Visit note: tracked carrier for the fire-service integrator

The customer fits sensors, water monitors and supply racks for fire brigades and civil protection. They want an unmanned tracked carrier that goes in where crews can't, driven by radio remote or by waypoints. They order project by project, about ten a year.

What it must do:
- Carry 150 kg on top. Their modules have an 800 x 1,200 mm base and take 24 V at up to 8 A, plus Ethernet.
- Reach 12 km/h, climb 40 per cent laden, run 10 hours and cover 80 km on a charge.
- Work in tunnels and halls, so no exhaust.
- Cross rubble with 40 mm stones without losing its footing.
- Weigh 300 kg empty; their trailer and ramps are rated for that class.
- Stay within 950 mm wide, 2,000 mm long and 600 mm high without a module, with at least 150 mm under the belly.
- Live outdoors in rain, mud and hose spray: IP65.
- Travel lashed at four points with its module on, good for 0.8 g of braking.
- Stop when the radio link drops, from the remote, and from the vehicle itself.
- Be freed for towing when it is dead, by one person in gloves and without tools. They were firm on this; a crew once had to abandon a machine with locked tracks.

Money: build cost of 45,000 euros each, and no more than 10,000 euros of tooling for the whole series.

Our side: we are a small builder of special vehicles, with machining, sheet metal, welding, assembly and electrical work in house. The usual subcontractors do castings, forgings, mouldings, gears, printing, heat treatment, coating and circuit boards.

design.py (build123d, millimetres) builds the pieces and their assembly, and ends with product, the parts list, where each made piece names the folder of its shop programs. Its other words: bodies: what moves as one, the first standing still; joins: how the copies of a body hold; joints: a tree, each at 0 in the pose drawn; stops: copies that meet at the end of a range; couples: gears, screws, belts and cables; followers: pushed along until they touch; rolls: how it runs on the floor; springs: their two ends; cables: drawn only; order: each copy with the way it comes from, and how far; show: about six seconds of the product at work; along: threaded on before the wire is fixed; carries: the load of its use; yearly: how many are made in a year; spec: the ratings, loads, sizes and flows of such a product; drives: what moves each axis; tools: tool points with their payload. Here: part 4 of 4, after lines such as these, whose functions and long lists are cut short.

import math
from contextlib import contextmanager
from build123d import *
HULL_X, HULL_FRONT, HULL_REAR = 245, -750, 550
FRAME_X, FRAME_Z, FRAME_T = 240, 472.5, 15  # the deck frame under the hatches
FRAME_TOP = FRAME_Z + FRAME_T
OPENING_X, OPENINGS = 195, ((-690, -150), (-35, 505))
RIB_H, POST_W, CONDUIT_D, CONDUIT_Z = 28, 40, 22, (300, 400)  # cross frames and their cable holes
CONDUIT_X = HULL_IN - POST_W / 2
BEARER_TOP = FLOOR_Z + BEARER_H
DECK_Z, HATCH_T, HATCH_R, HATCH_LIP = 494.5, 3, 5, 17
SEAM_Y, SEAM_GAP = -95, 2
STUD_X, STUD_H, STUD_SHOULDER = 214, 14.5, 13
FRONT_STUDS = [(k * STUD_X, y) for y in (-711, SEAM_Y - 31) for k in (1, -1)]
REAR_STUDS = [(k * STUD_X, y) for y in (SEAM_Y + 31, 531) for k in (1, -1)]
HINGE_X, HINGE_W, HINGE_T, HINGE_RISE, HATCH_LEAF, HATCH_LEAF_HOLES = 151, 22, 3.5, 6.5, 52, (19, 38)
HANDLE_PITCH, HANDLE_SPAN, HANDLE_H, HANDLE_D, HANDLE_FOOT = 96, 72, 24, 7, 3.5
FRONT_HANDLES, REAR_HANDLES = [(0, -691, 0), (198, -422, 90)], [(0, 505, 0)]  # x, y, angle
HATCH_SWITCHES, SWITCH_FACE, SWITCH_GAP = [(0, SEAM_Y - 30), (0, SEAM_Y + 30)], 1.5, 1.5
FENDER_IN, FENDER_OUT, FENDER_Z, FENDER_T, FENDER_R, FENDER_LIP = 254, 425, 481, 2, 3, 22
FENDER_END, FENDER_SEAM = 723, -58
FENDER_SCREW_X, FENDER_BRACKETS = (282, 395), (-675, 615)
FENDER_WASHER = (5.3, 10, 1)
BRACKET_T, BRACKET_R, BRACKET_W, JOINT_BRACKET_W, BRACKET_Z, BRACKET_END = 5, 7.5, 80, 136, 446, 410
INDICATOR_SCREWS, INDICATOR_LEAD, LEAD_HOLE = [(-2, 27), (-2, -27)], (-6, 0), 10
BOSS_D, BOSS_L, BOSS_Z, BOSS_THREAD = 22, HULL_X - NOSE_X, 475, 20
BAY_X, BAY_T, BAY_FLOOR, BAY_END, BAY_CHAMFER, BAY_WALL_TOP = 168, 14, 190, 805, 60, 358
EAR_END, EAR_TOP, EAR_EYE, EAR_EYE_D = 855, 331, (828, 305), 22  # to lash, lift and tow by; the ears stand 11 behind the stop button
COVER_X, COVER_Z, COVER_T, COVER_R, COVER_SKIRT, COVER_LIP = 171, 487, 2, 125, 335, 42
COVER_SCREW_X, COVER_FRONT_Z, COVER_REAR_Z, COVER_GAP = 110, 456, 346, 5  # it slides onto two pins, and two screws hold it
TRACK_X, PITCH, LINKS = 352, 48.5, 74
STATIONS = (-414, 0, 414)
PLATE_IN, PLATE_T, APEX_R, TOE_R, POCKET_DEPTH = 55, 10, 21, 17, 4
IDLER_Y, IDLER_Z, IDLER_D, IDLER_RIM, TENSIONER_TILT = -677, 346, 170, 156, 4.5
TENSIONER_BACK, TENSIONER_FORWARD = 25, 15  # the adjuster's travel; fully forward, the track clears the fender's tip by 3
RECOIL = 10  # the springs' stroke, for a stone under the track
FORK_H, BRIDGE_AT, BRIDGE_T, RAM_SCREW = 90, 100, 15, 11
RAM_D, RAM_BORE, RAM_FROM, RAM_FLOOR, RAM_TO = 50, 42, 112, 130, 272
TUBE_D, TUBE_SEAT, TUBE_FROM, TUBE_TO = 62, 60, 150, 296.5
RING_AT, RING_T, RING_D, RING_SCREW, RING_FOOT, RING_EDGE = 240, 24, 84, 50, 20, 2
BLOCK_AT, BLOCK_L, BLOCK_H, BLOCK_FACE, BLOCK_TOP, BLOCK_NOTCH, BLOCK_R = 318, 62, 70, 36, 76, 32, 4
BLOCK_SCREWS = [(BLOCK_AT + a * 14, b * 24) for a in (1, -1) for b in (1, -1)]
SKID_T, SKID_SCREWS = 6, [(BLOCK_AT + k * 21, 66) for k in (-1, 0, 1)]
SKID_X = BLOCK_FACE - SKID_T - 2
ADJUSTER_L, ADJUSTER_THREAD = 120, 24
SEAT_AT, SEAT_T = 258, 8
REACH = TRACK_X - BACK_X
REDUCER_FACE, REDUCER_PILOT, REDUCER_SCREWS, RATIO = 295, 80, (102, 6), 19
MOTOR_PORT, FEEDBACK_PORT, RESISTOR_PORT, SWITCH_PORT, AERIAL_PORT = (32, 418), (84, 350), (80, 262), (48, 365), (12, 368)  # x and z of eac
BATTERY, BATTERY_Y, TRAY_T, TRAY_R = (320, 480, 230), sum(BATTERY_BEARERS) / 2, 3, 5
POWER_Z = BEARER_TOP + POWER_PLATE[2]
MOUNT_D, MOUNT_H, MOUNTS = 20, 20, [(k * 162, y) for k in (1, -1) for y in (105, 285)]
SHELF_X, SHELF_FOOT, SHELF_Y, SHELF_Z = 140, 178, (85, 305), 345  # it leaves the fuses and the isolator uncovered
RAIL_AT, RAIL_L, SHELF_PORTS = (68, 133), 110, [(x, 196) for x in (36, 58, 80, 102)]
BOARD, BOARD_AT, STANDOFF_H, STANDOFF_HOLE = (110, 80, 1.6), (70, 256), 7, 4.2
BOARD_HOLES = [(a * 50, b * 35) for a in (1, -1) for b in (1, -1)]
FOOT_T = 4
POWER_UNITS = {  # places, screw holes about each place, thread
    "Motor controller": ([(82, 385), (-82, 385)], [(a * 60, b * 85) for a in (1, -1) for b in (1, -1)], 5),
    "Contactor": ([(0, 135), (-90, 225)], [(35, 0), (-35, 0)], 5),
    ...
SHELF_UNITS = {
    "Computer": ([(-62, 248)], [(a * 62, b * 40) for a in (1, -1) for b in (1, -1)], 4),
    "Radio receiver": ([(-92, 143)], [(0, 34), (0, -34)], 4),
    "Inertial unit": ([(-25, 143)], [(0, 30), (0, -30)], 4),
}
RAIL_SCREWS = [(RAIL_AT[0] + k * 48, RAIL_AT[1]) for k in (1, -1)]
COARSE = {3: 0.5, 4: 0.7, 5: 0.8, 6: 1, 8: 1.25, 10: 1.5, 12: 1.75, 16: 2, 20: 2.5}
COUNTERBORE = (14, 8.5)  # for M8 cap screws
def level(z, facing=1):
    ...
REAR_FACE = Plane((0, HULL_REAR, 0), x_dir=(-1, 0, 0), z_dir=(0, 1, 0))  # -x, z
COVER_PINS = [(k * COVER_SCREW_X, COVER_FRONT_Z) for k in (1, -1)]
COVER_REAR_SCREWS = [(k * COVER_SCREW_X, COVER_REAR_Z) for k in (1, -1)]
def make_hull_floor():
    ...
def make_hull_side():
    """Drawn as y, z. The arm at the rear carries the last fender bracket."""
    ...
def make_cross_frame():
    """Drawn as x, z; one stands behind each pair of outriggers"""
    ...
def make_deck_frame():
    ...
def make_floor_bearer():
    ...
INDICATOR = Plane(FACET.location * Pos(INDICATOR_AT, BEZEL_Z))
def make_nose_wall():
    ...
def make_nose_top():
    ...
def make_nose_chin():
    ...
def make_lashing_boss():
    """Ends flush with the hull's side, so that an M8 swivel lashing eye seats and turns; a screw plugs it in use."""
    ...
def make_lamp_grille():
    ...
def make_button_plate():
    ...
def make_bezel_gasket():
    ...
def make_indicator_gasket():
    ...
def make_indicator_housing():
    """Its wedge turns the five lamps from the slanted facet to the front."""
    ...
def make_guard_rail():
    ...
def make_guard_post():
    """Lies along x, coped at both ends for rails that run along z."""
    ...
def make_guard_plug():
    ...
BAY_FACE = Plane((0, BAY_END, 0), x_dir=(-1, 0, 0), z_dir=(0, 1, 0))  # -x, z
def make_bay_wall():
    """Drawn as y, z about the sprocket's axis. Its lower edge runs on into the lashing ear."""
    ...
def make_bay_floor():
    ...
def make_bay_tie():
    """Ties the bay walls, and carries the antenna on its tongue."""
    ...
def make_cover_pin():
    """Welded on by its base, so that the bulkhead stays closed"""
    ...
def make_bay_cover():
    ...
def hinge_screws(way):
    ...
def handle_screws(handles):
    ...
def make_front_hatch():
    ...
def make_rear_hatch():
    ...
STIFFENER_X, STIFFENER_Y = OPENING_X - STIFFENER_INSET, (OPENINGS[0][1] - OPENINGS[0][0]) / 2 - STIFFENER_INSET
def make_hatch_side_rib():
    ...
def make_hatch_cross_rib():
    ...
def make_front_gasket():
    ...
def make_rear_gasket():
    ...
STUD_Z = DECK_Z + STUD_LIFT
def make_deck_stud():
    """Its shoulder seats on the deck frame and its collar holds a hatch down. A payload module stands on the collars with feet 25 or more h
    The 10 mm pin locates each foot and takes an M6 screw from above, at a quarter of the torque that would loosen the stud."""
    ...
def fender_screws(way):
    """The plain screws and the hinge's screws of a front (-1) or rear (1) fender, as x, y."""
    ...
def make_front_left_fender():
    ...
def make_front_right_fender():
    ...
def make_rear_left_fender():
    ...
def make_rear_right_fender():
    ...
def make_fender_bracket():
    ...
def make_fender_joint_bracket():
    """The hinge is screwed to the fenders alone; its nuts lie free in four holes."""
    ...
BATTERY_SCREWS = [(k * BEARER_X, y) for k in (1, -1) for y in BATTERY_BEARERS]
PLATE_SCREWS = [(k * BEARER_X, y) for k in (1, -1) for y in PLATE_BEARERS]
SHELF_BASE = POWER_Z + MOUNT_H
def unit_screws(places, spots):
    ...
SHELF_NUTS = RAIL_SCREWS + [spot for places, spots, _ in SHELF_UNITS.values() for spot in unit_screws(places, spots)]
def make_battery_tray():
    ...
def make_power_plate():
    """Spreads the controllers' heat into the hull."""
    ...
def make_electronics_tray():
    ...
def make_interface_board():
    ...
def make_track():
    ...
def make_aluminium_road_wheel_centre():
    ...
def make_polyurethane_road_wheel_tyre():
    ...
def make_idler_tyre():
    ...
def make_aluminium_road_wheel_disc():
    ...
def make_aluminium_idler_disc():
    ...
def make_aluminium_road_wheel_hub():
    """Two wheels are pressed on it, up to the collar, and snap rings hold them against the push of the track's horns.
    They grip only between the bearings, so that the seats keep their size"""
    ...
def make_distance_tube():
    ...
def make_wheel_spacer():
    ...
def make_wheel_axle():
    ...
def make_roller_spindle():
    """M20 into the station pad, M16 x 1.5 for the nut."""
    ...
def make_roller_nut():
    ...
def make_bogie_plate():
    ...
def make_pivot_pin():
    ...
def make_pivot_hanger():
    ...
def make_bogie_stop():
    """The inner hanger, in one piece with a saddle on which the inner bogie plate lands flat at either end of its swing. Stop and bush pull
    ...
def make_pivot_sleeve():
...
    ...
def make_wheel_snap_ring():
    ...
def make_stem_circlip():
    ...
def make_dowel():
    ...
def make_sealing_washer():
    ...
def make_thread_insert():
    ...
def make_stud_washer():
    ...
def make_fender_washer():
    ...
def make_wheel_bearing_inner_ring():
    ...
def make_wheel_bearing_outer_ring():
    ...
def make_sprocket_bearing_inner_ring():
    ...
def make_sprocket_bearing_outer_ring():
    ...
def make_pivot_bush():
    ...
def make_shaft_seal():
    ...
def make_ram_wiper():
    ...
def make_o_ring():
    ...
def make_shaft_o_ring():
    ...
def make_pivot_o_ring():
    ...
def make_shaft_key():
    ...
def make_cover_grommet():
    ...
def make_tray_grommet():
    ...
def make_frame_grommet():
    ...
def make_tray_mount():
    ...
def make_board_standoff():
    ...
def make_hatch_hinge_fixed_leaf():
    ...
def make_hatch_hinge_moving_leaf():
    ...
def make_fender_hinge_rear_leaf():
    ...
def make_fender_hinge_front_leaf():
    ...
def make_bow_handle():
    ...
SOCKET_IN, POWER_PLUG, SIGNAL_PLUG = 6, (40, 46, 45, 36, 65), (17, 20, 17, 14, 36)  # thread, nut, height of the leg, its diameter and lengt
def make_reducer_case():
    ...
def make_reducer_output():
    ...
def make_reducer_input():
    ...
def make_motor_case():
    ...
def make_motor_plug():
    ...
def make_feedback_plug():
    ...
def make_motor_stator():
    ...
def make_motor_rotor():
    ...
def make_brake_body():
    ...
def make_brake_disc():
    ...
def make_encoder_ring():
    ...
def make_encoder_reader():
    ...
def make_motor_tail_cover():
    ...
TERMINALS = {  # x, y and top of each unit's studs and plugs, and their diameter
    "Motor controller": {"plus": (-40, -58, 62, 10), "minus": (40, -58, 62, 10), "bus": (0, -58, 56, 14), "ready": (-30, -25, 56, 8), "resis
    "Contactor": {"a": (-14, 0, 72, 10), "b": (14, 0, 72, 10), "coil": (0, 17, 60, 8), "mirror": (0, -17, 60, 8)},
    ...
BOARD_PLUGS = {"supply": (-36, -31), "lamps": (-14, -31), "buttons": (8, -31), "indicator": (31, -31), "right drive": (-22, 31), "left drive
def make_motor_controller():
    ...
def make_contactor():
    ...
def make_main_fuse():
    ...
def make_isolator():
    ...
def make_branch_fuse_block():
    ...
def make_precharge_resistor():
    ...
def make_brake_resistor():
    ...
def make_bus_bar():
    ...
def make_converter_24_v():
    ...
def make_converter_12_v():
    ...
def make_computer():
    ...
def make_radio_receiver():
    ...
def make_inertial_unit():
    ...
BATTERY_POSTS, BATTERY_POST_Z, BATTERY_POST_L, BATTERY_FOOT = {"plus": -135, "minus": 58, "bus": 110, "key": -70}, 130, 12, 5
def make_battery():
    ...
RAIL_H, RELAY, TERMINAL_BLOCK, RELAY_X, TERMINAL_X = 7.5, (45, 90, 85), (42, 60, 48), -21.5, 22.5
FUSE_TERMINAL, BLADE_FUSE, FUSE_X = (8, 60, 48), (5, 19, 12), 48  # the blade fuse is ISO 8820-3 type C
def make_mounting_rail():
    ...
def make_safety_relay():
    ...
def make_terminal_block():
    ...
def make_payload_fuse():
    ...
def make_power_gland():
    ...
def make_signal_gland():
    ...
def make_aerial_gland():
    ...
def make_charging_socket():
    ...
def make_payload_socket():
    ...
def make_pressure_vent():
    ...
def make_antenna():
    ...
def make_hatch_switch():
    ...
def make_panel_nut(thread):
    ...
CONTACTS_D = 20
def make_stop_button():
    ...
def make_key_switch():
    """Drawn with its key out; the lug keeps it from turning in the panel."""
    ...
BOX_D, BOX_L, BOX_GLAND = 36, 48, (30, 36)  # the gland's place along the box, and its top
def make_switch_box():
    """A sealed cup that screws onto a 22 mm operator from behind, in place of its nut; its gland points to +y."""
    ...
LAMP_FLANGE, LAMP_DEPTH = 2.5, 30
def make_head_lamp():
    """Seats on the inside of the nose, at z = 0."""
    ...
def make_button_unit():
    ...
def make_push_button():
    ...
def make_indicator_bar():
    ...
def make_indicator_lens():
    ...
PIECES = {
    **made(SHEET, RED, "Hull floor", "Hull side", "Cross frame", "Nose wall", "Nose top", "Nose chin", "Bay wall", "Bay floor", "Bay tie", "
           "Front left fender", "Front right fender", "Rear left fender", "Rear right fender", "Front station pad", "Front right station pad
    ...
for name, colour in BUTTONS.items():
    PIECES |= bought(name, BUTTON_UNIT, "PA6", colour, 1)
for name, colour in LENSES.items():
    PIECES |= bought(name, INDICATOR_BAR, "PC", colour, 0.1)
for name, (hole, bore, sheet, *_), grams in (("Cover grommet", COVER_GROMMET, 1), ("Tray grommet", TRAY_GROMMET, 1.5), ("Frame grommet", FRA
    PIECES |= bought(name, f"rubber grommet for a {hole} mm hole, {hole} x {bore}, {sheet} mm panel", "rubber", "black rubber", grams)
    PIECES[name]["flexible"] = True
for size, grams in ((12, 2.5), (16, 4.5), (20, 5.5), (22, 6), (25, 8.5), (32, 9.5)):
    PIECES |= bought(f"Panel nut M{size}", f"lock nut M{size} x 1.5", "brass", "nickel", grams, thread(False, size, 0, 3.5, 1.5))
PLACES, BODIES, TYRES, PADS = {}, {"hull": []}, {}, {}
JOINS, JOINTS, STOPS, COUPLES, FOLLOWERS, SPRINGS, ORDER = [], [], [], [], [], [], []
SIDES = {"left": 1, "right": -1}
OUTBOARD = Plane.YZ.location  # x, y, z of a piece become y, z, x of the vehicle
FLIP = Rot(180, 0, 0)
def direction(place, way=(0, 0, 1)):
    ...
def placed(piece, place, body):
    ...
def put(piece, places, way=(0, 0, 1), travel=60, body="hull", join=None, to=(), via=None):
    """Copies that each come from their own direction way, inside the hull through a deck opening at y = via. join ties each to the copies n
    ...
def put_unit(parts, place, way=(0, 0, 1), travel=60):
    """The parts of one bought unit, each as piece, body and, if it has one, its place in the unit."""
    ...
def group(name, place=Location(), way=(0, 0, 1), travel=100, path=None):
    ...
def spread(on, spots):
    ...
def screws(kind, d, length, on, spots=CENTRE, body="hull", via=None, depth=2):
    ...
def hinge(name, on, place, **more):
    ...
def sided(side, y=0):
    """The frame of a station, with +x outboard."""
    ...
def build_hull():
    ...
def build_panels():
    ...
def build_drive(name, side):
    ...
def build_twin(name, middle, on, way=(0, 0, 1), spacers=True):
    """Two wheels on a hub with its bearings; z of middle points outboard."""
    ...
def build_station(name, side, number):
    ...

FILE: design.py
def build_tensioner(name, side):
    slide, recoil, adjuster = (f"{name} {body}" for body in ("tensioner", "spring seat", "adjuster"))
    frame = Pos(side * TRACK_X, IDLER_Y, IDLER_Z) * Rot(-TENSIONER_TILT, 0, 0)
    along = frame * Plane((0, 0, 0), x_dir=(-1, 0, 0), z_dir=(0, 1, 0)).location
    axle = frame * sided(side) * OUTBOARD

    def face(x):
        """A plane x outboard of the track's middle, for spots given along and up the tensioner."""
        return frame * Pos(side * x, 0, 0) * sided(side) * OUTBOARD

    def across(spots):
        return [(side * s, up) for s, up in spots]

    with group(slide, axle, travel=150):
        bracket = put("Ring bracket", along * Pos(0, 0, RING_AT) * Rot(0, 180 if side > 0 else 0, 0))
        guide = put("Guide tube", along, (0, 0, -1), 75, join="press", to=bracket)
        put("Ram wiper", along * Pos(0, 0, TUBE_FROM), (0, 0, -1), 10, join="press", to=guide)
        with group(f"{name} fork", along, (0, 0, -1), 140):
            bridge = put("Fork bridge", along * Pos(0, 0, BRIDGE_AT), body=slide)
            put("Fork arm", [frame * OUTBOARD * flip * Pos(0, 0, PLATE_IN) for flip in (Location(), FLIP)], body=slide, join="weld", to=bridge)
            ram = put("Tensioner ram", along, travel=20, body=slide)
            screws("Countersunk screw", 8, 22, along * Pos(0, 0, BRIDGE_AT) * FLIP, RAM_SCREWS, slide)
            springs = [put(piece, along * Pos(0, 0, RAM_FLOOR), travel=150, body=slide)[0] for piece in ("Tension spring", "Inner spring")]
            seat = put("Spring seat", along * Pos(0, 0, SEAT_AT), travel=140, body=recoil)
            clip = put("Ram circlip", along * Pos(0, 0, SEAT_AT + SEAT_T), travel=10, body=slide, join="snap", to=ram)
        key = put("Key screw with thread lock", along * Pos(0, 0, RING_AT) * UNDERSIDE.offset((RING_D - TUBE_D) / 2).location, travel=22)
        anchor = put(f"{name.title()} tensioner block", frame, (0, 1, 0), 20)
        with group(adjuster, along, travel=95):
            screw = put("Adjuster screw", along * Pos(0, 0, SEAT_AT + SEAT_T - SEAT_SOCKET + ADJUSTER_L), body=adjuster)
            put("Adjuster nut", along * Pos(0, 0, BLOCK_REAR), (0, 0, -1), 105)
        put(f"{name.title()} track guard", face(SKID_X))
        screws("Countersunk screw", 6, 16, face(SKID_X + SKID_T), across(SKID_SCREWS))
        build_twin(f"{name} idler", axle, slide, (-side, 0, 0))
        put("Idler axle", axle, travel=160, body=slide)
        put("Idler nut", axle * FLIP * Pos(0, 0, IDLER_GRIP), travel=30, body=slide)
    screws("Cap screw", 8, 130, face(BLOCK_FACE - COUNTERBORE[1]), across(BLOCK_SCREWS))
    screws("Cap screw", 8, 45, face(RING_FOOT - REACH), across(RING_SCREWS))
    line, turns = {"at": list((along * Pos(0, 0, RING_AT)).position), "axis": direction(along)}, [round(360 * mm / COARSE[12]) for mm in (-TENSIONER_FORWARD, TENSIONER_BACK)]
    JOINTS.append({"name": adjuster, "type": "screw", "on": "hull", "moves": adjuster, **line, "pitch": COARSE[12], "range": turns})
    JOINTS.append({"name": slide, "type": "slide", "on": "hull", "moves": slide, **line, "range": [-TENSIONER_FORWARD, TENSIONER_BACK]})
    JOINTS.append({"name": recoil, "type": "slide", "on": slide, "moves": recoil, **line, "range": [-RECOIL, 0]})
    FOLLOWERS.append({"joint": slide, "between": seat + screw, "toward": 1})  # the track's pull keeps the seat on the adjuster
    STOPS.extend({"joint": joint, "at": end, "between": pair} for joint, end, pair in ((slide, -TENSIONER_FORWARD, ram + key), (slide, TENSIONER_BACK, ram + anchor), (recoil, -RECOIL, seat + ram), (recoil, 0, seat + clip)))
    SPRINGS.extend({"copy": spring, "from": [slide, list((along * Pos(0, 0, RAM_FLOOR)).position)], "to": [recoil, list((along * Pos(0, 0, SEAT_AT)).position)]} for spring in springs)


def build_track(name, side):
    """It is laid round the wheels with the tensioner slack, and closed with its last pin. The sprocket turns every wheel through it."""
    track = placed("Track", Pos(side * TRACK_X, 0, 0), "hull")
    ORDER.append({"put": [track], "in_place": "wound"})  # laid in one turn and pinned shut
    ring = next(copy for copy in BODIES[f"{name} sprocket"] if "toothed ring" in copy)
    COUPLES.extend({"follows": wheel, "drive": f"{name} sprocket", "between": [pair[side > 0], ring], "belt": track} for wheel, pair in TYRES.items() if wheel.startswith(name))


def build_electrics():
    with group("power plate", travel=300):
        put("Power plate", Pos(0, 0, BEARER_TOP))
        for piece, (places, spots, d) in POWER_UNITS.items():
            put(piece, spread(level(POWER_Z), places))
            screws("Cap screw", d, 10, level(POWER_Z + FOOT_T), unit_screws(places, spots))
        put("Tray mount", spread(level(POWER_Z), MOUNTS))
    screws("Cap screw", 8, 20, level(POWER_Z), PLATE_SCREWS)
    with group("electronics tray", travel=280):
        tray, corners = put("Electronics tray", Location()), unit_screws([BOARD_AT], BOARD_HOLES)
        put("Board standoff", spread(level(SHELF_Z - TRAY_T), corners), (0, 0, -1), 15, join="press", to=tray)
        put("Tray clinch nut", [place * FLIP for place in spread(level(SHELF_Z - TRAY_T), SHELF_NUTS)], travel=5, join="press", to=tray)
        put("Tray grommet", spread(level(SHELF_Z), SHELF_PORTS), travel=8)
        for piece, (places, spots, d) in SHELF_UNITS.items():
            put(piece, spread(level(SHELF_Z), places))
            screws("Cap screw", d, 10, level(SHELF_Z + FOOT_T), unit_screws(places, spots))
        rail = put("Mounting rail", Pos(*RAIL_AT, SHELF_Z))
        screws("Cap screw", 4, 6, level(SHELF_Z + 1), RAIL_SCREWS)
        for piece, x in (("Safety relay", RELAY_X), ("Terminal block", TERMINAL_X), ("Payload fuse", FUSE_X)):
            put(piece, Pos(RAIL_AT[0] + x, RAIL_AT[1], SHELF_Z + RAIL_H), join="snap", to=rail)
        put("Interface board", Pos(*BOARD_AT, SHELF_Z + STANDOFF_H))
        screws("Cap screw", 3, 6, level(SHELF_Z + STANDOFF_H + BOARD[2]), corners)
    screws("Cap screw", 6, 10, level(SHELF_BASE + TRAY_T), MOUNTS)
    put("Battery tray", Location(), travel=290)
    put("Battery", Pos(0, BATTERY_Y, BEARER_TOP + TRAY_T), travel=290)
    screws("Cap screw", 8, 25, level(BEARER_TOP + TRAY_T + BATTERY_FOOT), BATTERY_SCREWS)


HATCH_OPEN, FENDER_OPEN = 176.8, 180.5  # handle on handle, and screw on screw
STUD_TURNS, FENDER_TURNS = 360 * math.ceil(FRAME_T / COARSE[10]), 360 * math.ceil(BRACKET_T / COARSE[5])


def build_deck():
    with group("bay cover", path=[[0, 18, 0], [0, 0, 160]]):
        put("Bay cover", Location())
        put("Cover grommet", spread(REAR_FACE.offset(COVER_GAP + COVER_T), COVER_PINS), travel=8)
    screws("Button screw", 5, 8, BAY_FACE.offset(COVER_T), COVER_REAR_SCREWS)
    for piece in ("Front gasket", "Rear gasket"):
        put(piece, Pos(0, 0, FRAME_TOP), join="glue", to=["Deck frame-1"])
    with group("hatches"):
        for piece, body, way, handles in (("Rear hatch", "hull", 1, REAR_HANDLES), ("Front hatch", "front hatch", -1, FRONT_HANDLES)):
            lid, under = put(piece, Location(), body=body), Pos(0, sum(OPENINGS[way > 0]) / 2, DECK_Z - HATCH_T)
            put("Hatch side rib", [under * Pos(k * STIFFENER_X, 0) * Rot(0, 0, 90) for k in (1, -1)], (0, 0, -1), body=body, join="weld", to=lid)
            put("Hatch cross rib", [under * Pos(0, k * STIFFENER_Y) for k in (1, -1)], (0, 0, -1), body=body, join="weld", to=lid)
            put("Clinch nut", [place * FLIP for place in spread(level(DECK_Z - HATCH_T), hinge_screws(way) + handle_screws(handles))], travel=5, body=body, join="press", to=lid)
            grips = put("Bow handle", [Pos(x, y, DECK_Z) * Rot(0, 0, angle) for x, y, angle in handles], body=body)
            screws("Button screw", 5, 10, level(DECK_Z + HANDLE_FOOT), handle_screws(handles), body)
        for side in (1, -1):
            put_unit([("Hatch hinge fixed leaf", "hull"), ("Hatch hinge moving leaf", "front hatch", Rot(0, 0, 180))], Pos(side * HINGE_X, SEAM_Y, DECK_Z))
        for body, way in (("hull", 1), ("front hatch", -1)):
            screws("Button screw", 5, 10, level(DECK_Z + HINGE_T), hinge_screws(way), body)
    put("Stud washer", spread(level(DECK_Z), REAR_STUDS), travel=5)
    put("Deck stud", spread(level(STUD_Z), REAR_STUDS), travel=25)
    put("Stud plug", spread(level(STUD_Z + STUD_H), REAR_STUDS), travel=8)
    studs = [f"deck stud {i + 1}" for i in range(len(FRONT_STUDS))]
    for stud, spot in zip(studs, FRONT_STUDS):
        put("Stud washer", Pos(*spot, DECK_Z), travel=5, body=stud)
        put("Deck stud", Pos(*spot, STUD_Z), travel=25, body=stud)
        put("Stud plug", Pos(*spot, STUD_Z + STUD_H), travel=8, body=stud)
        JOINTS.append({"name": stud, "type": "screw", "on": "hull", "moves": stud, "at": [*spot, DECK_Z], "axis": [0, 0, 1], "pitch": COARSE[10], "range": [0, STUD_TURNS], "comes_out": True})
    hinge("front hatch", "hull", Pos(0, SEAM_Y, DECK_Z + HINGE_RISE), axis=[-1, 0, 0], range=[0, HATCH_OPEN], holds_by="hand", after={stud: STUD_TURNS for stud in studs})
    STOPS.append({"joint": "front hatch", "at": HATCH_OPEN, "between": [grips[0], "Bow handle-1"]})


def build_fenders(name, side):
    flap, halves, heads = f"{name} front fender", {"Front": -1, "Rear": 1}, []
    bodies, (plain, leaf) = {-1: flap, 1: "hull"}, ({way: [(side * x, y) for x, y in fender_screws(way)[i]] for way in (-1, 1)} for i in (0, 1))
    with group(f"{name} fenders"):
        for end, way in halves.items():
            wing = put(f"{end} {name} fender", Pos(0, FENDER_SEAM, 0), body=bodies[way])
            put("Clinch nut", [place * FLIP for place in spread(level(FENDER_Z - FENDER_T), leaf[way])], travel=5, body=bodies[way], join="press", to=wing)
        put_unit([("Fender hinge rear leaf", "hull"), ("Fender hinge front leaf", flap, Rot(0, 0, 180))], Pos(side * FENDER_SCREW_X[0], FENDER_SEAM, FENDER_Z))
        for way in halves.values():
            heads.append(screws("Button screw", 5, 10, level(FENDER_Z + HINGE_T), leaf[way], bodies[way])[-1])
    loose = [f"{name} fender screw {i + 1}" for i in range(len(plain[-1]))]
    for body, spot in zip(loose + ["hull"] * len(plain[1]), plain[-1] + plain[1]):
        put("Fender washer", Pos(*spot, FENDER_Z), travel=5, body=body)
        screws("Button screw", 5, 8, level(FENDER_Z + FENDER_WASHER[2]), [spot], body)
    JOINTS.extend({"name": body, "type": "screw", "on": "hull", "moves": body, "at": [*spot, FENDER_Z], "axis": [0, 0, 1], "pitch": COARSE[5], "range": [0, FENDER_TURNS], "comes_out": True} for body, spot in zip(loose, plain[-1]))
    hinge(flap, "hull", Pos(side * FENDER_SCREW_X[0], FENDER_SEAM, FENDER_Z + HINGE_RISE), axis=[-1, 0, 0], range=[0, FENDER_OPEN], holds_by="hand", after={body: FENDER_TURNS for body in loose})
    STOPS.append({"joint": flap, "at": FENDER_OPEN, "between": heads})


# Wiring

PLUS, MINUS, PHASES, SIGNAL, SAFETY = "red rubber", "black rubber", "orange rubber", "grey rubber", "yellow rubber"
UPWARD, FORWARD, REARWARD, LEFTWARD, RIGHTWARD = (0, 0, 1), (0, -1, 0), (0, 1, 0), (1, 0, 0), (-1, 0, 0)


def terminal(unit, name, copy=0):
    x, y, z, _ = TERMINALS[unit][name]
    return (PLACES[unit][copy] * Pos(x, y, z)).position, UPWARD


def lug(unit, name, way, copy=0):
    """A ring lug lies flat on its stud, under a nut that is reached from above."""
    return terminal(unit, name, copy)[0] + Vector(way) * TERMINALS[unit][name][3] / 2 - (0, 0, 6), way


def outlet(piece, copy, point, way):
    place = PLACES[piece][copy]
    return (place * Pos(point)).position, direction(place, way)


def plug(name):
    return (PLACES["Interface board"][0] * Pos(*BOARD_PLUGS[name], BOARD[2])).position, UPWARD


def pole(unit, size, number, row):
    return (PLACES[unit][0] * Pos(number * 5.2, row * (size[1] / 2 - 9), size[2])).position, UPWARD


def tail(piece, depth, copy=0, across=0):
    """The back of a panel fitting."""
    return outlet(piece, copy, (across, 0, depth), (0, 0, math.copysign(1, depth)))


def cable(d, finish, start, *way):
    """From one terminal to another, each a point with the direction that leads off it. A point between may have a direction too."""
    stations = [start, *[point if len(point) == 2 else (point, None) for point in way[:-1]], (way[-1][0], tuple(-Vector(way[-1][1])))]
    points = [Vector(point) for point, _ in stations]
    ways = [Vector(given) if given else (points[i + 1] - points[i]).normalized() + (points[i] - points[i - 1]).normalized() for i, (_, given) in enumerate(stations)]
    return {"d": d, "finish": finish, "through": [["hull", [round(v, 1) for v in point], [round(v, 3) for v in heading.normalized()]] for point, heading in zip(points, ways)]}

def wiring():
    def post(name):
        return (BATTERY_POSTS[name], BATTERY_Y + BATTERY[1] / 2 + BATTERY_POST_L, BEARER_TOP + TRAY_T + BATTERY_POST_Z), REARWARD

    def bulkhead(side, x, z):
        return ((side * x, HULL_REAR - 14, z), REARWARD), ((side * x, HULL_REAR + 30, z), REARWARD)

    def to_nose(across, up):
        return [((CONDUIT_X + across, y, CONDUIT_Z[1] + up), FORWARD) for y in (STATIONS[1] + 10, STATIONS[1] - 10, STATIONS[0] + 10, STATIONS[0] - 10, -640)]

    def to_rear(side, up):
        return [((side * CONDUIT_X, STATIONS[2] + k * 10, CONDUIT_Z[1] + up), REARWARD) for k in (-1, 1)]

    def port(number, aside=0, back=0):
        return [((SHELF_PORTS[number][0] + aside, SHELF_PORTS[number][1] + back, SHELF_Z + z), UPWARD) for z in (-8, 5)]

    def relay(number, row):
        return pole("Safety relay", RELAY, number, row)

    def into_relay(number, row=1):
        """The arch over the relay's edge, and the pole."""
        point = relay(number, row)[0]
        return (point + (0, row * 19, 19), (0, -row, 0)), (point, UPWARD)

    def out_of_relay(number, row=1):
        (arch, way), end = into_relay(number, row)
        return end, (arch, tuple(-Vector(way)))

    def strip(number, row):
        return pole("Terminal block", TERMINAL_BLOCK, number, row)

    def payload_fuse(row):
        return pole("Payload fuse", FUSE_TERMINAL, 0, row)

    def box(copy):
        """In by the gland, and on to the operator's contacts."""
        return outlet("Switch box", copy, (0, BOX_GLAND[1], BOX_GLAND[0]), (0, -1, 0)), outlet("Switch box", copy, (0, CONTACTS_D / 2, BOX_GLAND[0]), (0, 1, 0))

    window, lamps = (120, HULL_FRONT, 400), [tail("Head lamp", LAMP_DEPTH, copy) for copy in (0, 1)]
    cables = [
        cable(12, PLUS, post("plus"), lug("Main fuse", "in", FORWARD)),
        cable(12, PLUS, lug("Main fuse", "out", FORWARD), ((-75.5, -22.5, 256), LEFTWARD), ((-38, 15, 256), REARWARD), lug("Isolator", "in", FORWARD)),
        cable(12, PLUS, lug("Isolator", "out", FORWARD), ((38, 15, 256), FORWARD), ((78, -25, 256), LEFTWARD), lug("Branch fuse block", "in", FORWARD)),
        cable(12, PLUS, lug("Isolator", "out", REARWARD), lug("Contactor", "b", FORWARD)),
        cable(12, PLUS, lug("Contactor", "a", RIGHTWARD), lug("Contactor", "a", FORWARD, 1)),
        cable(12, PLUS, lug("Contactor", "b", REARWARD, 1), lug("Motor controller", "plus", FORWARD, 1)),
        cable(12, PLUS, lug("Contactor", "b", LEFTWARD, 1), lug("Motor controller", "plus", FORWARD)),
        cable(12, MINUS, post("minus"), lug("Bus bar", "battery", FORWARD)),
        cable(12, MINUS, lug("Bus bar", "left", REARWARD), lug("Motor controller", "minus", FORWARD)),
        cable(12, MINUS, lug("Bus bar", "right", REARWARD), ((79, 195, 274), REARWARD), ((15, 258, 308), RIGHTWARD), lug("Motor controller", "minus", FORWARD, 1)),
        cable(3, PLUS, terminal("Contactor", "a", 1), ((-114, 238, 314), (-1, 2, 0)), (-124, 266, 285), terminal("Precharge resistor", "in")),
        cable(3, PLUS, terminal("Contactor", "b", 1), ((-72, 243, 316), REARWARD), terminal("Precharge resistor", "out")),
        cable(4, PLUS, terminal("Branch fuse block", "12 V"), ((122, 70, 305), (-1, 3, 0)), ((104, 120, 305), (-1, 5, 0)), terminal("Converter 12 V", "plus")),
        cable(4, PLUS, terminal("Branch fuse block", "24 V"), ((132, 75, 316), (-1, 4, 0)), ((118, 190, 305), (-1, 4, -1)), terminal("Converter 24 V", "plus")),
        cable(4, MINUS, terminal("Bus bar", "small"), ((93, 130, 300), REARWARD), terminal("Converter 12 V", "minus")),
        cable(4, MINUS, terminal("Bus bar", "small"), ((95, 135, 312), REARWARD), ((91, 190, 297), (0, 3, -1)), terminal("Converter 24 V", "minus")),
        cable(7, PLUS, terminal("Branch fuse block", "charge"), ((185, 90, 335), (1, 4, 2)), *to_rear(1, 3.7), tail("Charging socket", -24, across=-5)),
        cable(7, MINUS, lug("Bus bar", "left", FORWARD), ((145, 66, 276), LEFTWARD), ((178, 105, 295), (1, 5, 2)), *to_rear(1, -3.7), tail("Charging socket", -24, across=5)),
        cable(7, PLUS, terminal("Converter 24 V", "out"), ((101, 235, 298), FORWARD), *port(3), ((102, 199, 401), UPWARD), ((100, 176.5, 424), FORWARD), strip(1.5, 1)),
        cable(5, PLUS, terminal("Converter 12 V", "out"), *port(1), ((54, 204, 395), (-1, 1, 3)), ((12, 210, 425), RIGHTWARD), terminal("Computer", "supply")),
        cable(4, PLUS, strip(-2.5, -1), ((78, 112, 437), UPWARD), ((71, 140, 466), (-1, 4, 0)), relay(3.5, 1)),
        cable(5, PLUS, strip(-0.5, 1), ((84, 180, 430), (-1, 3, 0)), ((52, 224, 410), (-3, 1, -2)), plug("supply")),
        cable(4, SAFETY, plug("supply"), ((27, 216, 400), (-1, -1, 8)), *into_relay(-3.5)),
        cable(4, SIGNAL, plug("computer"), ((23, 266, 400), UPWARD), ((0, 257, 422), (-2, -1, 0)), terminal("Computer", "bus")),
        cable(4, SIGNAL, terminal("Radio receiver", "data"), (-92, 186, 420), terminal("Computer", "radio")),
        cable(4, SIGNAL, terminal("Inertial unit", "data"), (-38, 184, 420), terminal("Computer", "inertial")),
        cable(4, SAFETY, terminal("Radio receiver", "stop"), ((-55, 105, 425), (3, -3, 2)), ((0, 62, 452), (4, -1, 1)), *into_relay(-3.5, -1)),
        cable(4, SIGNAL, post("bus"), (70, -100, 380), (-8, 20, 410), (0, 120, 420), ((-4, 215, 438), (-1, 4, 0)), terminal("Computer", "bus")),
        cable(6, SIGNAL, terminal("Computer", "payload"), ((-120, 315, 428), (-1, 1, 0)), *to_rear(-1, -3.7), tail("Payload socket", -24, across=5)),
        cable(3, PLUS, strip(-0.5, -1), ((102, 112, 416), LEFTWARD), payload_fuse(-1)),
        cable(7, PLUS, payload_fuse(1), ((116, 182, 430), REARWARD), (100, 270, 446), ((-40, 335, 452), RIGHTWARD), ((-165, 345, 430), (-3, 1, -1)), *to_rear(-1, 3.7), tail("Payload socket", -24, across=-5)),
        cable(6, SAFETY, *out_of_relay(2.5), ((50, 330, 420), (-1, 6, -2)), ((36, 440, 372), (0, 4, -1)), *bulkhead(1, *SWITCH_PORT), ((30, 686, 392), (-1, 4, 0)), ((6, 745, 372), (-1, 5, -4)), *box(0)),
        cable(6, SIGNAL, post("key"), (-80, -90, 375), ((-158, 60, 380), REARWARD), ((-158, 300, 375), REARWARD), *bulkhead(-1, *SWITCH_PORT), ((-54, 686, 391), (-1, 8, 0)), ((-80, 745, 372), (-2, 5, -4)), *box(1)),
        cable(5, SIGNAL, plug("lamps"), ((90, 216, 392), LEFTWARD), ((175, 150, 404), (1, -2, 0)), *to_nose(-2.8, 2.8), window, (80, -830, 370), lamps[1]),
        cable(4, SIGNAL, lamps[1], (30, -830, 335), (-40, -830, 335), lamps[0]),
        cable(4, SIGNAL, plug("buttons"), ((105, 224, 384), LEFTWARD), ((179, 150, 395), (1, -2, 0)), *to_nose(-2.8, -2.8), (110, HULL_FRONT, 390), (20, -820, 372), tail("Button unit", -44, across=-3)),
        cable(4, SIGNAL, plug("indicator"), ((122, 228, 376), LEFTWARD), ((188, 150, 390), (1, -2, 0)), *to_nose(2.8, -2.8), (130, HULL_FRONT, 380), (128, -815, 365),
              (INDICATOR.from_local_coords((*INDICATOR_LEAD, 4)), tuple(-INDICATOR.z_dir))),
        cable(4, SAFETY, *out_of_relay(3.5, -1), ((140, 62, 436), (4, 0, -1)), ((214, 40, 414), (1, -2, -1)), *to_nose(2.8, 2.8), (128, HULL_FRONT, 410), (26, -820, 382), tail("Button unit", -44, across=3)),
        cable(3, SAFETY, terminal("Motor controller", "ready"), ((50, 325, 322), FORWARD), ((76, 225, 318), (1, -3, 0)), *port(2, 0, 2), ((66, 203, 430), (-1, 0, 6)), *into_relay(1.5)),
    ]
    for copy, (name, side) in enumerate(SIDES.items()):
        power, signal = (outlet(piece, copy, (size[4], 0, size[2]), (1, 0, 0)) for piece, size in (("Motor plug", POWER_PLUG), ("Feedback plug", SIGNAL_PLUG)))
        cables += [
            cable(20, PHASES, terminal("Motor controller", "phases", copy), *bulkhead(side, *MOTOR_PORT), ((side * MOTOR_PORT[0], HULL_REAR + 44, MOTOR_PORT[1]), REARWARD), power),
            cable(8, SIGNAL, terminal("Motor controller", "feedback", copy), *bulkhead(side, *FEEDBACK_PORT), signal),
            cable(8, PHASES, terminal("Motor controller", "resistor", copy), ((side * 82 + 42, 437, 312), REARWARD), *bulkhead(side, *RESISTOR_PORT), terminal("Brake resistor", "in", copy)),
            cable(3, MINUS, terminal(("Inertial unit", "Radio receiver")[copy], "aerial"), ((-34 - 78 * copy, 160, 440), REARWARD), ((-30 - 40 * copy, 300, 425), (1, 4, -1)), *bulkhead(side, *AERIAL_PORT),
                  ((side * 6, 686, 390), REARWARD), ((side * 3, 740, 392), REARWARD), tail("Antenna", -14, across=side * 3)),
            cable(6, SIGNAL, plug(f"{name} drive"), (((79, 307.5, 378), (8, 312, 385))[copy], (-copy, 1 - 0.5 * copy, 0)), terminal("Motor controller", "bus", copy)),
            cable(4, SAFETY, *out_of_relay(copy - 0.5, -1), (36 - 16 * copy, -20 + 20 * copy, 402 + 16 * copy), ((0, HATCH_SWITCHES[copy][1] + 25, 416), FORWARD), tail("Hatch switch", -44, copy)),
        ]
        for lead, (way, aside) in enumerate((("coil", -1.7), ("mirror", 1.7))):
            x, y, _ = terminal("Contactor", way, copy)[0]
            hole = port(0, aside, 3.4 * copy - 1.7)
            heading = (hole[0][0][0] - x, hole[0][0][1] - y, 0)
            cables.append(cable(3, SAFETY, terminal("Contactor", way, copy), (((x + hole[0][0][0]) / 2, (y + hole[0][0][1]) / 2, 310 + 4 * lead), heading), *hole,
                                ((relay(2 * lead + copy - 2.5, 1)[0].X, 204, 435), UPWARD), *into_relay(2 * lead + copy - 2.5)))
    return cables


def copies(piece, part):
    return [place * part for place in PLACES[piece]]


build_hull()
build_panels()
for hand, sign in SIDES.items():
    for count in (1, 2, 3):
        build_station(hand, sign, count)
    build_drive(hand, sign)
    build_tensioner(hand, sign)
    build_track(hand, sign)
build_electrics()
build_deck()
for hand, sign in SIDES.items():
    build_fenders(hand, sign)

if __name__ == "__main__":
    assembly = Compound(children=[
        *copies("Hull floor", make_hull_floor()),  # Hull floor
        *copies("Hull side", make_hull_side()),  # Hull side
        *copies("Cross frame", make_cross_frame()),  # Cross frame
        *copies("Floor bearer", make_floor_bearer()),  # Floor bearer
        *copies("Deck frame", make_deck_frame()),  # Deck frame
        *copies("Front station pad", make_front_station_pad()),  # Front station pad
        *copies("Front right station pad", make_front_right_station_pad()),  # Front right station pad
        *copies("Station pad", make_station_pad()),  # Station pad
        *copies("Nose wall", make_nose_wall()),  # Nose wall
        *copies("Nose top", make_nose_top()),  # Nose top
        *copies("Nose chin", make_nose_chin()),  # Nose chin
        *copies("Lashing boss", make_lashing_boss()),  # Lashing boss
        *copies("Cover pin", make_cover_pin()),  # Cover pin
        *copies("Bay floor", make_bay_floor()),  # Bay floor
        *copies("Bay wall", make_bay_wall()),  # Bay wall
        *copies("Bay tie", make_bay_tie()),  # Bay tie
        *copies("Thread insert", make_thread_insert()),  # Thread insert
        *copies("Button screw M8x16 with thread lock", make_button_screw(8, 16)),  # Button screw M8x16 with thread lock
        *copies("Power gland", make_power_gland()),  # Power gland
        *copies("Panel nut M32", make_panel_nut(32)),  # Panel nut M32
        *copies("Aerial gland", make_aerial_gland()),  # Aerial gland
        *copies("Panel nut M12", make_panel_nut(12)),  # Panel nut M12
        *copies("Panel nut M25", make_panel_nut(25)),  # Panel nut M25
        *copies("Signal gland", make_signal_gland()),  # Signal gland
        *copies("Panel nut M20", make_panel_nut(20)),  # Panel nut M20
        *copies("Charging socket", make_charging_socket()),  # Charging socket
        *copies("Payload socket", make_payload_socket()),  # Payload socket
        *copies("Pressure vent", make_pressure_vent()),  # Pressure vent
        *copies("Stop button", make_stop_button()),  # Stop button
        *copies("Panel nut M22", make_panel_nut(22)),  # Panel nut M22
        *copies("Key switch", make_key_switch()),  # Key switch
        *copies("Switch box", make_switch_box()),  # Switch box
        *copies("Frame grommet", make_frame_grommet()),  # Frame grommet
        *copies("Antenna", make_antenna()),  # Antenna
        *copies("Panel nut M16", make_panel_nut(16)),  # Panel nut M16
        *copies("Hatch switch", make_hatch_switch()),  # Hatch switch
        *copies("Switch lock nut", make_switch_lock_nut()),  # Switch lock nut
        *copies("Bezel gasket", make_bezel_gasket()),  # Bezel gasket
        *copies("Lamp grille", make_lamp_grille()),  # Lamp grille
        *copies("Head lamp", make_head_lamp()),  # Head lamp
        *copies("Cap screw M3x12 with thread lock", make_cap_screw(3, 12)),  # Cap screw M3x12 with thread lock
        *copies("Button plate", make_button_plate()),  # Button plate
        *copies("Cap screw M3x10 with thread lock", make_cap_screw(3, 10)),  # Cap screw M3x10 with thread lock
        *copies("Button unit", make_button_unit()),  # Button unit
        *copies("Start button", make_push_button()),  # Start button
        *copies("Halt button", make_push_button()),  # Halt button
        *copies("Reset button", make_push_button()),  # Reset button
        *copies("Indicator gasket", make_indicator_gasket()),  # Indicator gasket
        *copies("Indicator housing", make_indicator_housing()),  # Indicator housing
        *copies("Tapping screw", make_tapping_screw(2.9, 13)),  # Tapping screw
        *copies("Indicator bar", make_indicator_bar()),  # Indicator bar
        *copies("Yellow lens", make_indicator_lens()),  # Yellow lens
        *copies("White lens", make_indicator_lens()),  # White lens
        *copies("Green lens", make_indicator_lens()),  # Green lens
        *copies("Blue lens", make_indicator_lens()),  # Blue lens
        *copies("Guard rail", make_guard_rail()),  # Guard rail
        *copies("Guard post", make_guard_post()),  # Guard post
        *copies("Guard plug", make_guard_plug()),  # Guard plug
        *copies("Sealing washer", make_sealing_washer()),  # Sealing washer
        *copies("Cap screw M10x20 with thread lock", make_cap_screw(10, 20)),  # Cap screw M10x20 with thread lock
        *copies("Fender bracket", make_fender_bracket()),  # Fender bracket
        *copies("Cap screw M6x12 with thread lock", make_cap_screw(6, 12)),  # Cap screw M6x12 with thread lock
        *copies("Fender joint bracket", make_fender_joint_bracket()),  # Fender joint bracket
        *copies("Front outrigger back", make_front_outrigger_back()),  # Front outrigger back
        *copies("Front left outrigger", make_front_left_outrigger()),  # Front left outrigger
        *copies("Flange bolt", make_flange_bolt()),  # Flange bolt
        *copies("Dowel", make_dowel()),  # Dowel
        *copies("Bogie stop", make_bogie_stop()),  # Bogie stop
        *copies("Cap screw M8x18 with thread lock", make_cap_screw(8, 18)),  # Cap screw M8x18 with thread lock
        *copies("Countersunk screw M6x16 with thread lock", make_countersunk_screw(6, 16)),  # Countersunk screw M6x16 with thread lock
        *copies("Bogie plate", make_bogie_plate()),  # Bogie plate
        *copies("Pivot pin", make_pivot_pin()),  # Pivot pin
        *copies("Pivot O ring", make_pivot_o_ring()),  # Pivot O ring
        *copies("Pivot hanger", make_pivot_hanger()),  # Pivot hanger
        *copies("Pivot bush", make_pivot_bush()),  # Pivot bush
        *copies("Pivot sleeve", make_pivot_sleeve()),  # Pivot sleeve
        *copies("Wheel axle", make_wheel_axle()),  # Wheel axle
        *copies("Aluminium road wheel hub", make_aluminium_road_wheel_hub()),  # Aluminium road wheel hub
        *copies("Aluminium road wheel disc", make_aluminium_road_wheel_disc()),  # Aluminium road wheel disc
        *copies("Polyurethane road wheel tyre", make_polyurethane_road_wheel_tyre()),  # Polyurethane road wheel tyre
        *copies("Aluminium road wheel centre", make_aluminium_road_wheel_centre()),  # Aluminium road wheel centre
        *copies("Wheel snap ring", make_wheel_snap_ring()),  # Wheel snap ring
        *copies("Wheel bearing outer ring", make_wheel_bearing_outer_ring()),  # Wheel bearing outer ring
        *copies("Wheel bearing inner ring", make_wheel_bearing_inner_ring()),  # Wheel bearing inner ring
        *copies("Distance tube", make_distance_tube()),  # Distance tube
        *copies("Wheel spacer", make_wheel_spacer()),  # Wheel spacer
        *copies("Countersunk screw M8x20 with thread lock", make_countersunk_screw(8, 20)),  # Countersunk screw M8x20 with thread lock
        *copies("Outrigger back", make_outrigger_back()),  # Outrigger back
        *copies("Middle outrigger", make_middle_outrigger()),  # Middle outrigger
        *copies("Roller spindle", make_roller_spindle()),  # Roller spindle
        *copies("Roller nut", make_roller_nut()),  # Roller nut
        *copies("Rear left outrigger", make_rear_left_outrigger()),  # Rear left outrigger
        *copies("Drive housing", make_drive_housing()),  # Drive housing
        *copies("Cap screw M8x30 with thread lock", make_cap_screw(8, 30)),  # Cap screw M8x30 with thread lock
        *copies("Reducer case", make_reducer_case()),  # Reducer case
        *copies("Motor case", make_motor_case()),  # Motor case
        *copies("Motor stator", make_motor_stator()),  # Motor stator
        *copies("Brake body", make_brake_body()),  # Brake body
        *copies("Encoder reader", make_encoder_reader()),  # Encoder reader
        *copies("Motor tail cover", make_motor_tail_cover()),  # Motor tail cover
        *copies("Reducer input", make_reducer_input()),  # Reducer input
        *copies("Motor rotor", make_motor_rotor()),  # Motor rotor
        *copies("Brake disc", make_brake_disc()),  # Brake disc
        *copies("Encoder ring", make_encoder_ring()),  # Encoder ring
        *copies("Motor plug", make_motor_plug()),  # Motor plug
        *copies("Feedback plug", make_feedback_plug()),  # Feedback plug
        *copies("Reducer output", make_reducer_output()),  # Reducer output
        *copies("Half shaft", make_half_shaft()),  # Half shaft
        *copies("Shaft key", make_shaft_key()),  # Shaft key
        *copies("O ring", make_o_ring()),  # O ring
        *copies("Sprocket spindle", make_sprocket_spindle()),  # Sprocket spindle
        *copies("Cap screw M8x25 with thread lock", make_cap_screw(8, 25)),  # Cap screw M8x25 with thread lock
        *copies("Cap screw M8x20 with thread lock", make_cap_screw(8, 20)),  # Cap screw M8x20 with thread lock
        *copies("Sprocket drum", make_sprocket_drum()),  # Sprocket drum
        *copies("Drive sprocket toothed ring", make_drive_sprocket_toothed_ring()),  # Drive sprocket toothed ring
        *copies("Countersunk screw M6x20 with thread lock", make_countersunk_screw(6, 20)),  # Countersunk screw M6x20 with thread lock
        *copies("Sprocket bearing outer ring", make_sprocket_bearing_outer_ring()),  # Sprocket bearing outer ring
        *copies("Sprocket bearing inner ring", make_sprocket_bearing_inner_ring()),  # Sprocket bearing inner ring
        *copies("Shaft seal", make_shaft_seal()),  # Shaft seal
        *copies("Bearing spacer", make_bearing_spacer()),  # Bearing spacer
        *copies("Tab washer", make_tab_washer()),  # Tab washer
        *copies("Bearing lock nut", make_bearing_lock_nut()),  # Bearing lock nut
        *copies("Drive flange", make_drive_flange()),  # Drive flange
        *copies("Shaft O ring", make_shaft_o_ring()),  # Shaft O ring
        *copies("Hub cap", make_hub_cap()),  # Hub cap
        *copies("Release bar", make_release_bar()),  # Release bar
        *copies("Countersunk screw M4x8 with nylon patch", make_countersunk_screw(4, 8)),  # Countersunk screw M4x8 with nylon patch
        *copies("Stem circlip", make_stem_circlip()),  # Stem circlip
        *copies("Hub set screw", make_set_screw(5, 6)),  # Hub set screw
        *copies("Ring bracket", make_ring_bracket()),  # Ring bracket
        *copies("Guide tube", make_guide_tube()),  # Guide tube
        *copies("Ram wiper", make_ram_wiper()),  # Ram wiper
        *copies("Fork bridge", make_fork_bridge()),  # Fork bridge
        *copies("Fork arm", make_fork_arm()),  # Fork arm
        *copies("Tensioner ram", make_tensioner_ram()),  # Tensioner ram
        *copies("Countersunk screw M8x22 with thread lock", make_countersunk_screw(8, 22)),  # Countersunk screw M8x22 with thread lock
        *copies("Key screw with thread lock", make_set_screw(10, 20)),  # Key screw with thread lock
        *copies("Tension spring", make_tension_spring()),  # Tension spring
        *copies("Inner spring", make_inner_spring()),  # Inner spring
        *copies("Spring seat", make_spring_seat()),  # Spring seat
        *copies("Ram circlip", make_ram_circlip()),  # Ram circlip
        *copies("Left tensioner block", make_left_tensioner_block()),  # Left tensioner block
        *copies("Adjuster screw", make_hexagon_bolt(12, ADJUSTER_L)),  # Adjuster screw
        *copies("Adjuster nut", make_adjuster_nut()),  # Adjuster nut
        *copies("Left track guard", make_left_track_guard()),  # Left track guard
        *copies("Aluminium idler disc", make_aluminium_idler_disc()),  # Aluminium idler disc
        *copies("Idler tyre", make_idler_tyre()),  # Idler tyre
        *copies("Idler axle", make_idler_axle()),  # Idler axle
        *copies("Idler nut", make_idler_nut()),  # Idler nut
        *copies("Cap screw M8x130 with thread lock", make_cap_screw(8, 130)),  # Cap screw M8x130 with thread lock
        *copies("Cap screw M8x45 with thread lock", make_cap_screw(8, 45)),  # Cap screw M8x45 with thread lock
        *copies("Track", make_track()),  # Track
        *copies("Front right outrigger", make_front_right_outrigger()),  # Front right outrigger
        *copies("Rear right outrigger", make_rear_right_outrigger()),  # Rear right outrigger
        *copies("Right tensioner block", make_right_tensioner_block()),  # Right tensioner block
        *copies("Right track guard", make_right_track_guard()),  # Right track guard
        *copies("Power plate", make_power_plate()),  # Power plate
        *copies("Motor controller", make_motor_controller()),  # Motor controller
        *copies("Cap screw M5x10 with thread lock", make_cap_screw(5, 10)),  # Cap screw M5x10 with thread lock
        *copies("Contactor", make_contactor()),  # Contactor
        *copies("Main fuse", make_main_fuse()),  # Main fuse
        *copies("Branch fuse block", make_branch_fuse_block()),  # Branch fuse block
        *copies("Precharge resistor", make_precharge_resistor()),  # Precharge resistor
        *copies("Cap screw M4x10 with nylon patch", make_cap_screw(4, 10)),  # Cap screw M4x10 with nylon patch
        *copies("Brake resistor", make_brake_resistor()),  # Brake resistor
        *copies("Bus bar", make_bus_bar()),  # Bus bar
        *copies("Converter 24 V", make_converter_24_v()),  # Converter 24 V
        *copies("Converter 12 V", make_converter_12_v()),  # Converter 12 V
        *copies("Tray mount", make_tray_mount()),  # Tray mount
        *copies("Electronics tray", make_electronics_tray()),  # Electronics tray
        *copies("Board standoff", make_board_standoff()),  # Board standoff
        *copies("Tray clinch nut", make_tray_clinch_nut()),  # Tray clinch nut
        *copies("Tray grommet", make_tray_grommet()),  # Tray grommet
        *copies("Isolator", make_isolator()),  # Isolator
        *copies("Computer", make_computer()),  # Computer
        *copies("Radio receiver", make_radio_receiver()),  # Radio receiver
        *copies("Inertial unit", make_inertial_unit()),  # Inertial unit
        *copies("Mounting rail", make_mounting_rail()),  # Mounting rail
        *copies("Cap screw M4x6 with nylon patch", make_cap_screw(4, 6)),  # Cap screw M4x6 with nylon patch
        *copies("Safety relay", make_safety_relay()),  # Safety relay
        *copies("Terminal block", make_terminal_block()),  # Terminal block
        *copies("Payload fuse", make_payload_fuse()),  # Payload fuse
        *copies("Interface board", make_interface_board()),  # Interface board
        *copies("Cap screw M3x6 with thread lock", make_cap_screw(3, 6)),  # Cap screw M3x6 with thread lock
        *copies("Cap screw M6x10 with thread lock", make_cap_screw(6, 10)),  # Cap screw M6x10 with thread lock
        *copies("Battery tray", make_battery_tray()),  # Battery tray
        *copies("Battery", make_battery()),  # Battery
        *copies("Bay cover", make_bay_cover()),  # Bay cover
        *copies("Cover grommet", make_cover_grommet()),  # Cover grommet
        *copies("Button screw M5x8 with thread lock", make_button_screw(5, 8)),  # Button screw M5x8 with thread lock
        *copies("Front gasket", make_front_gasket()),  # Front gasket
        *copies("Rear gasket", make_rear_gasket()),  # Rear gasket
        *copies("Rear hatch", make_rear_hatch()),  # Rear hatch
        *copies("Hatch side rib", make_hatch_side_rib()),  # Hatch side rib
        *copies("Hatch cross rib", make_hatch_cross_rib()),  # Hatch cross rib
        *copies("Clinch nut", make_clinch_nut()),  # Clinch nut
        *copies("Bow handle", make_bow_handle()),  # Bow handle
        *copies("Button screw M5x10 with thread lock", make_button_screw(5, 10)),  # Button screw M5x10 with thread lock
        *copies("Front hatch", make_front_hatch()),  # Front hatch
        *copies("Hatch hinge fixed leaf", make_hatch_hinge_fixed_leaf()),  # Hatch hinge fixed leaf
        *copies("Hatch hinge moving leaf", make_hatch_hinge_moving_leaf()),  # Hatch hinge moving leaf
        *copies("Stud washer", make_stud_washer()),  # Stud washer
        *copies("Deck stud", make_deck_stud()),  # Deck stud
        *copies("Stud plug", make_set_screw(6, 6)),  # Stud plug
        *copies("Front left fender", make_front_left_fender()),  # Front left fender
        *copies("Fender washer", make_fender_washer()),  # Fender washer
        *copies("Rear left fender", make_rear_left_fender()),  # Rear left fender
        *copies("Fender hinge rear leaf", make_fender_hinge_rear_leaf()),  # Fender hinge rear leaf
        *copies("Fender hinge front leaf", make_fender_hinge_front_leaf()),  # Fender hinge front leaf
        *copies("Front right fender", make_front_right_fender()),  # Front right fender
        *copies("Rear right fender", make_rear_right_fender()),  # Rear right fender
    ])

MOTOR_TORQUE, MOTOR_PEAK, MOTOR_RPM, EFFICIENCY, PAYLOAD = 8, 14, 5150, 0.93, 150


def driving(turns):
    return {f"{name} sprocket": round(360 * turns) for name in SIDES}


product = {
    "name": "Tracked unmanned ground vehicle",
    "yearly": 10,
    "pieces": PIECES,
    "bodies": BODIES,
    "joins": JOINS,
    "joints": sorted(JOINTS, key=lambda joint: joint["on"] != "hull"),
    "stops": STOPS,
    "springs": SPRINGS,
    "couples": COUPLES,
    "followers": FOLLOWERS,
    "drives": [{"joint": f"{name} sprocket", "by": [f"Motor stator-{i}", f"Motor rotor-{i}"], "rated": round(MOTOR_TORQUE * RATIO * EFFICIENCY), "peak": round(MOTOR_PEAK * RATIO * EFFICIENCY),
                "speed": round(MOTOR_RPM * 6 / RATIO), "brake": True} for i, name in enumerate(SIDES, 1)],
    "rolls": {"along": [0, -1, 0], "wheels": [[wheel, TYRES[wheel][1]] for wheel in ("left road wheel 3", "right road wheel 3")], "driven_by": "left road wheel 3"},
    # The payload stands on the eight deck studs; the tool point is the middle of the frame that they seat in
    "tools": [{"on": "Deck frame-1", "at": [0, SEAM_Y, FRAME_TOP], "payload_kg": PAYLOAD}],
    "carries": [{"on": [f"Deck stud-{i + 1}" for i in range(len(FRONT_STUDS + REAR_STUDS))], "newtons": round(PAYLOAD * 9.81)}],
    # The key switch on the rear face wakes the battery, whose protection switches its output; isolator and fuses lie uncovered under the rear hatch.
    # 51.2 V, 250 A, in 50 mm2: battery > main fuse > isolator > two contactors in series (precharge resistor across the second, fused 5 A) > both motor controllers; return by the bus bar.
    # Branch fuse block, behind the isolator: 10 A to the 24 V converter, 5 A to the 12 V converter, 50 A to the charging socket (10 mm2).
    # 24 V, 15 A: converter > terminal block > safety relay, interface board and, through a 10 A fuse of its own, payload socket.
    # 12 V, 10 A: converter > computer, which feeds the radio receiver and the inertial unit by their data cables.
    # Motors, 70 A and 125 A peak: own controller, 3 x 16 mm2 through a power gland to an angled plug. Together they draw 250 A at the most.
    # Each controller switches a brake resistor in the open bay (2.2 kW at 58 V), and slows the vehicle when that one's thermal switch opens.
    # On descents steeper than 27 per cent the controllers hold the vehicle to 9 km/h, as the two resistors take no more.
    # Hall sensors, encoders and brakes (24 V, 1.25 A): 8 mm cable through a signal gland to the controller; the board's drive plugs bring CAN and the switched brake supply.
    # Safety relay, two channels each: stop button, the radio's stop contacts (its own stop button, or loss of signal), Halt on the nose, both hatch switches. Each drops both contactors and the brake supply.
    # It closes again only on Reset, with both mirror contacts shut; the second contactor waits for the controller's ready contact, once the link is charged.
    # Head lamps (24 V, 0.5 A), push buttons and indicator bar: interface board, by three cables through the left cross frame posts. There is no fan.
    "cables": wiring(),
    "order": ORDER,
    "show": [{"move": driving(1.5), "seconds": 3, "steady": True}, {"move": driving(0), "seconds": 3, "steady": True}],
    "spec": {"grams": 300000, "size": [None, 850, None], "volts": 51.2, "watts": 660, "run_hours": 10, "ip": 65, "use": "vehicle, outdoor",
             # lashed at four points for 0.8 g with its payload
             "loads": [{"on": "Lashing boss-1", "newtons": 1800, "way": [0, -1, 0], "at": [HULL_X, HULL_FRONT - BOSS_D / 2, BOSS_Z]},
                       {"on": "Bay wall-1", "newtons": 1800, "way": [0, 1, 0], "at": [BAY_X - BAY_T / 2, EAR_EYE[0] + EAR_EYE_D / 2, EAR_EYE[1]]}]},
}
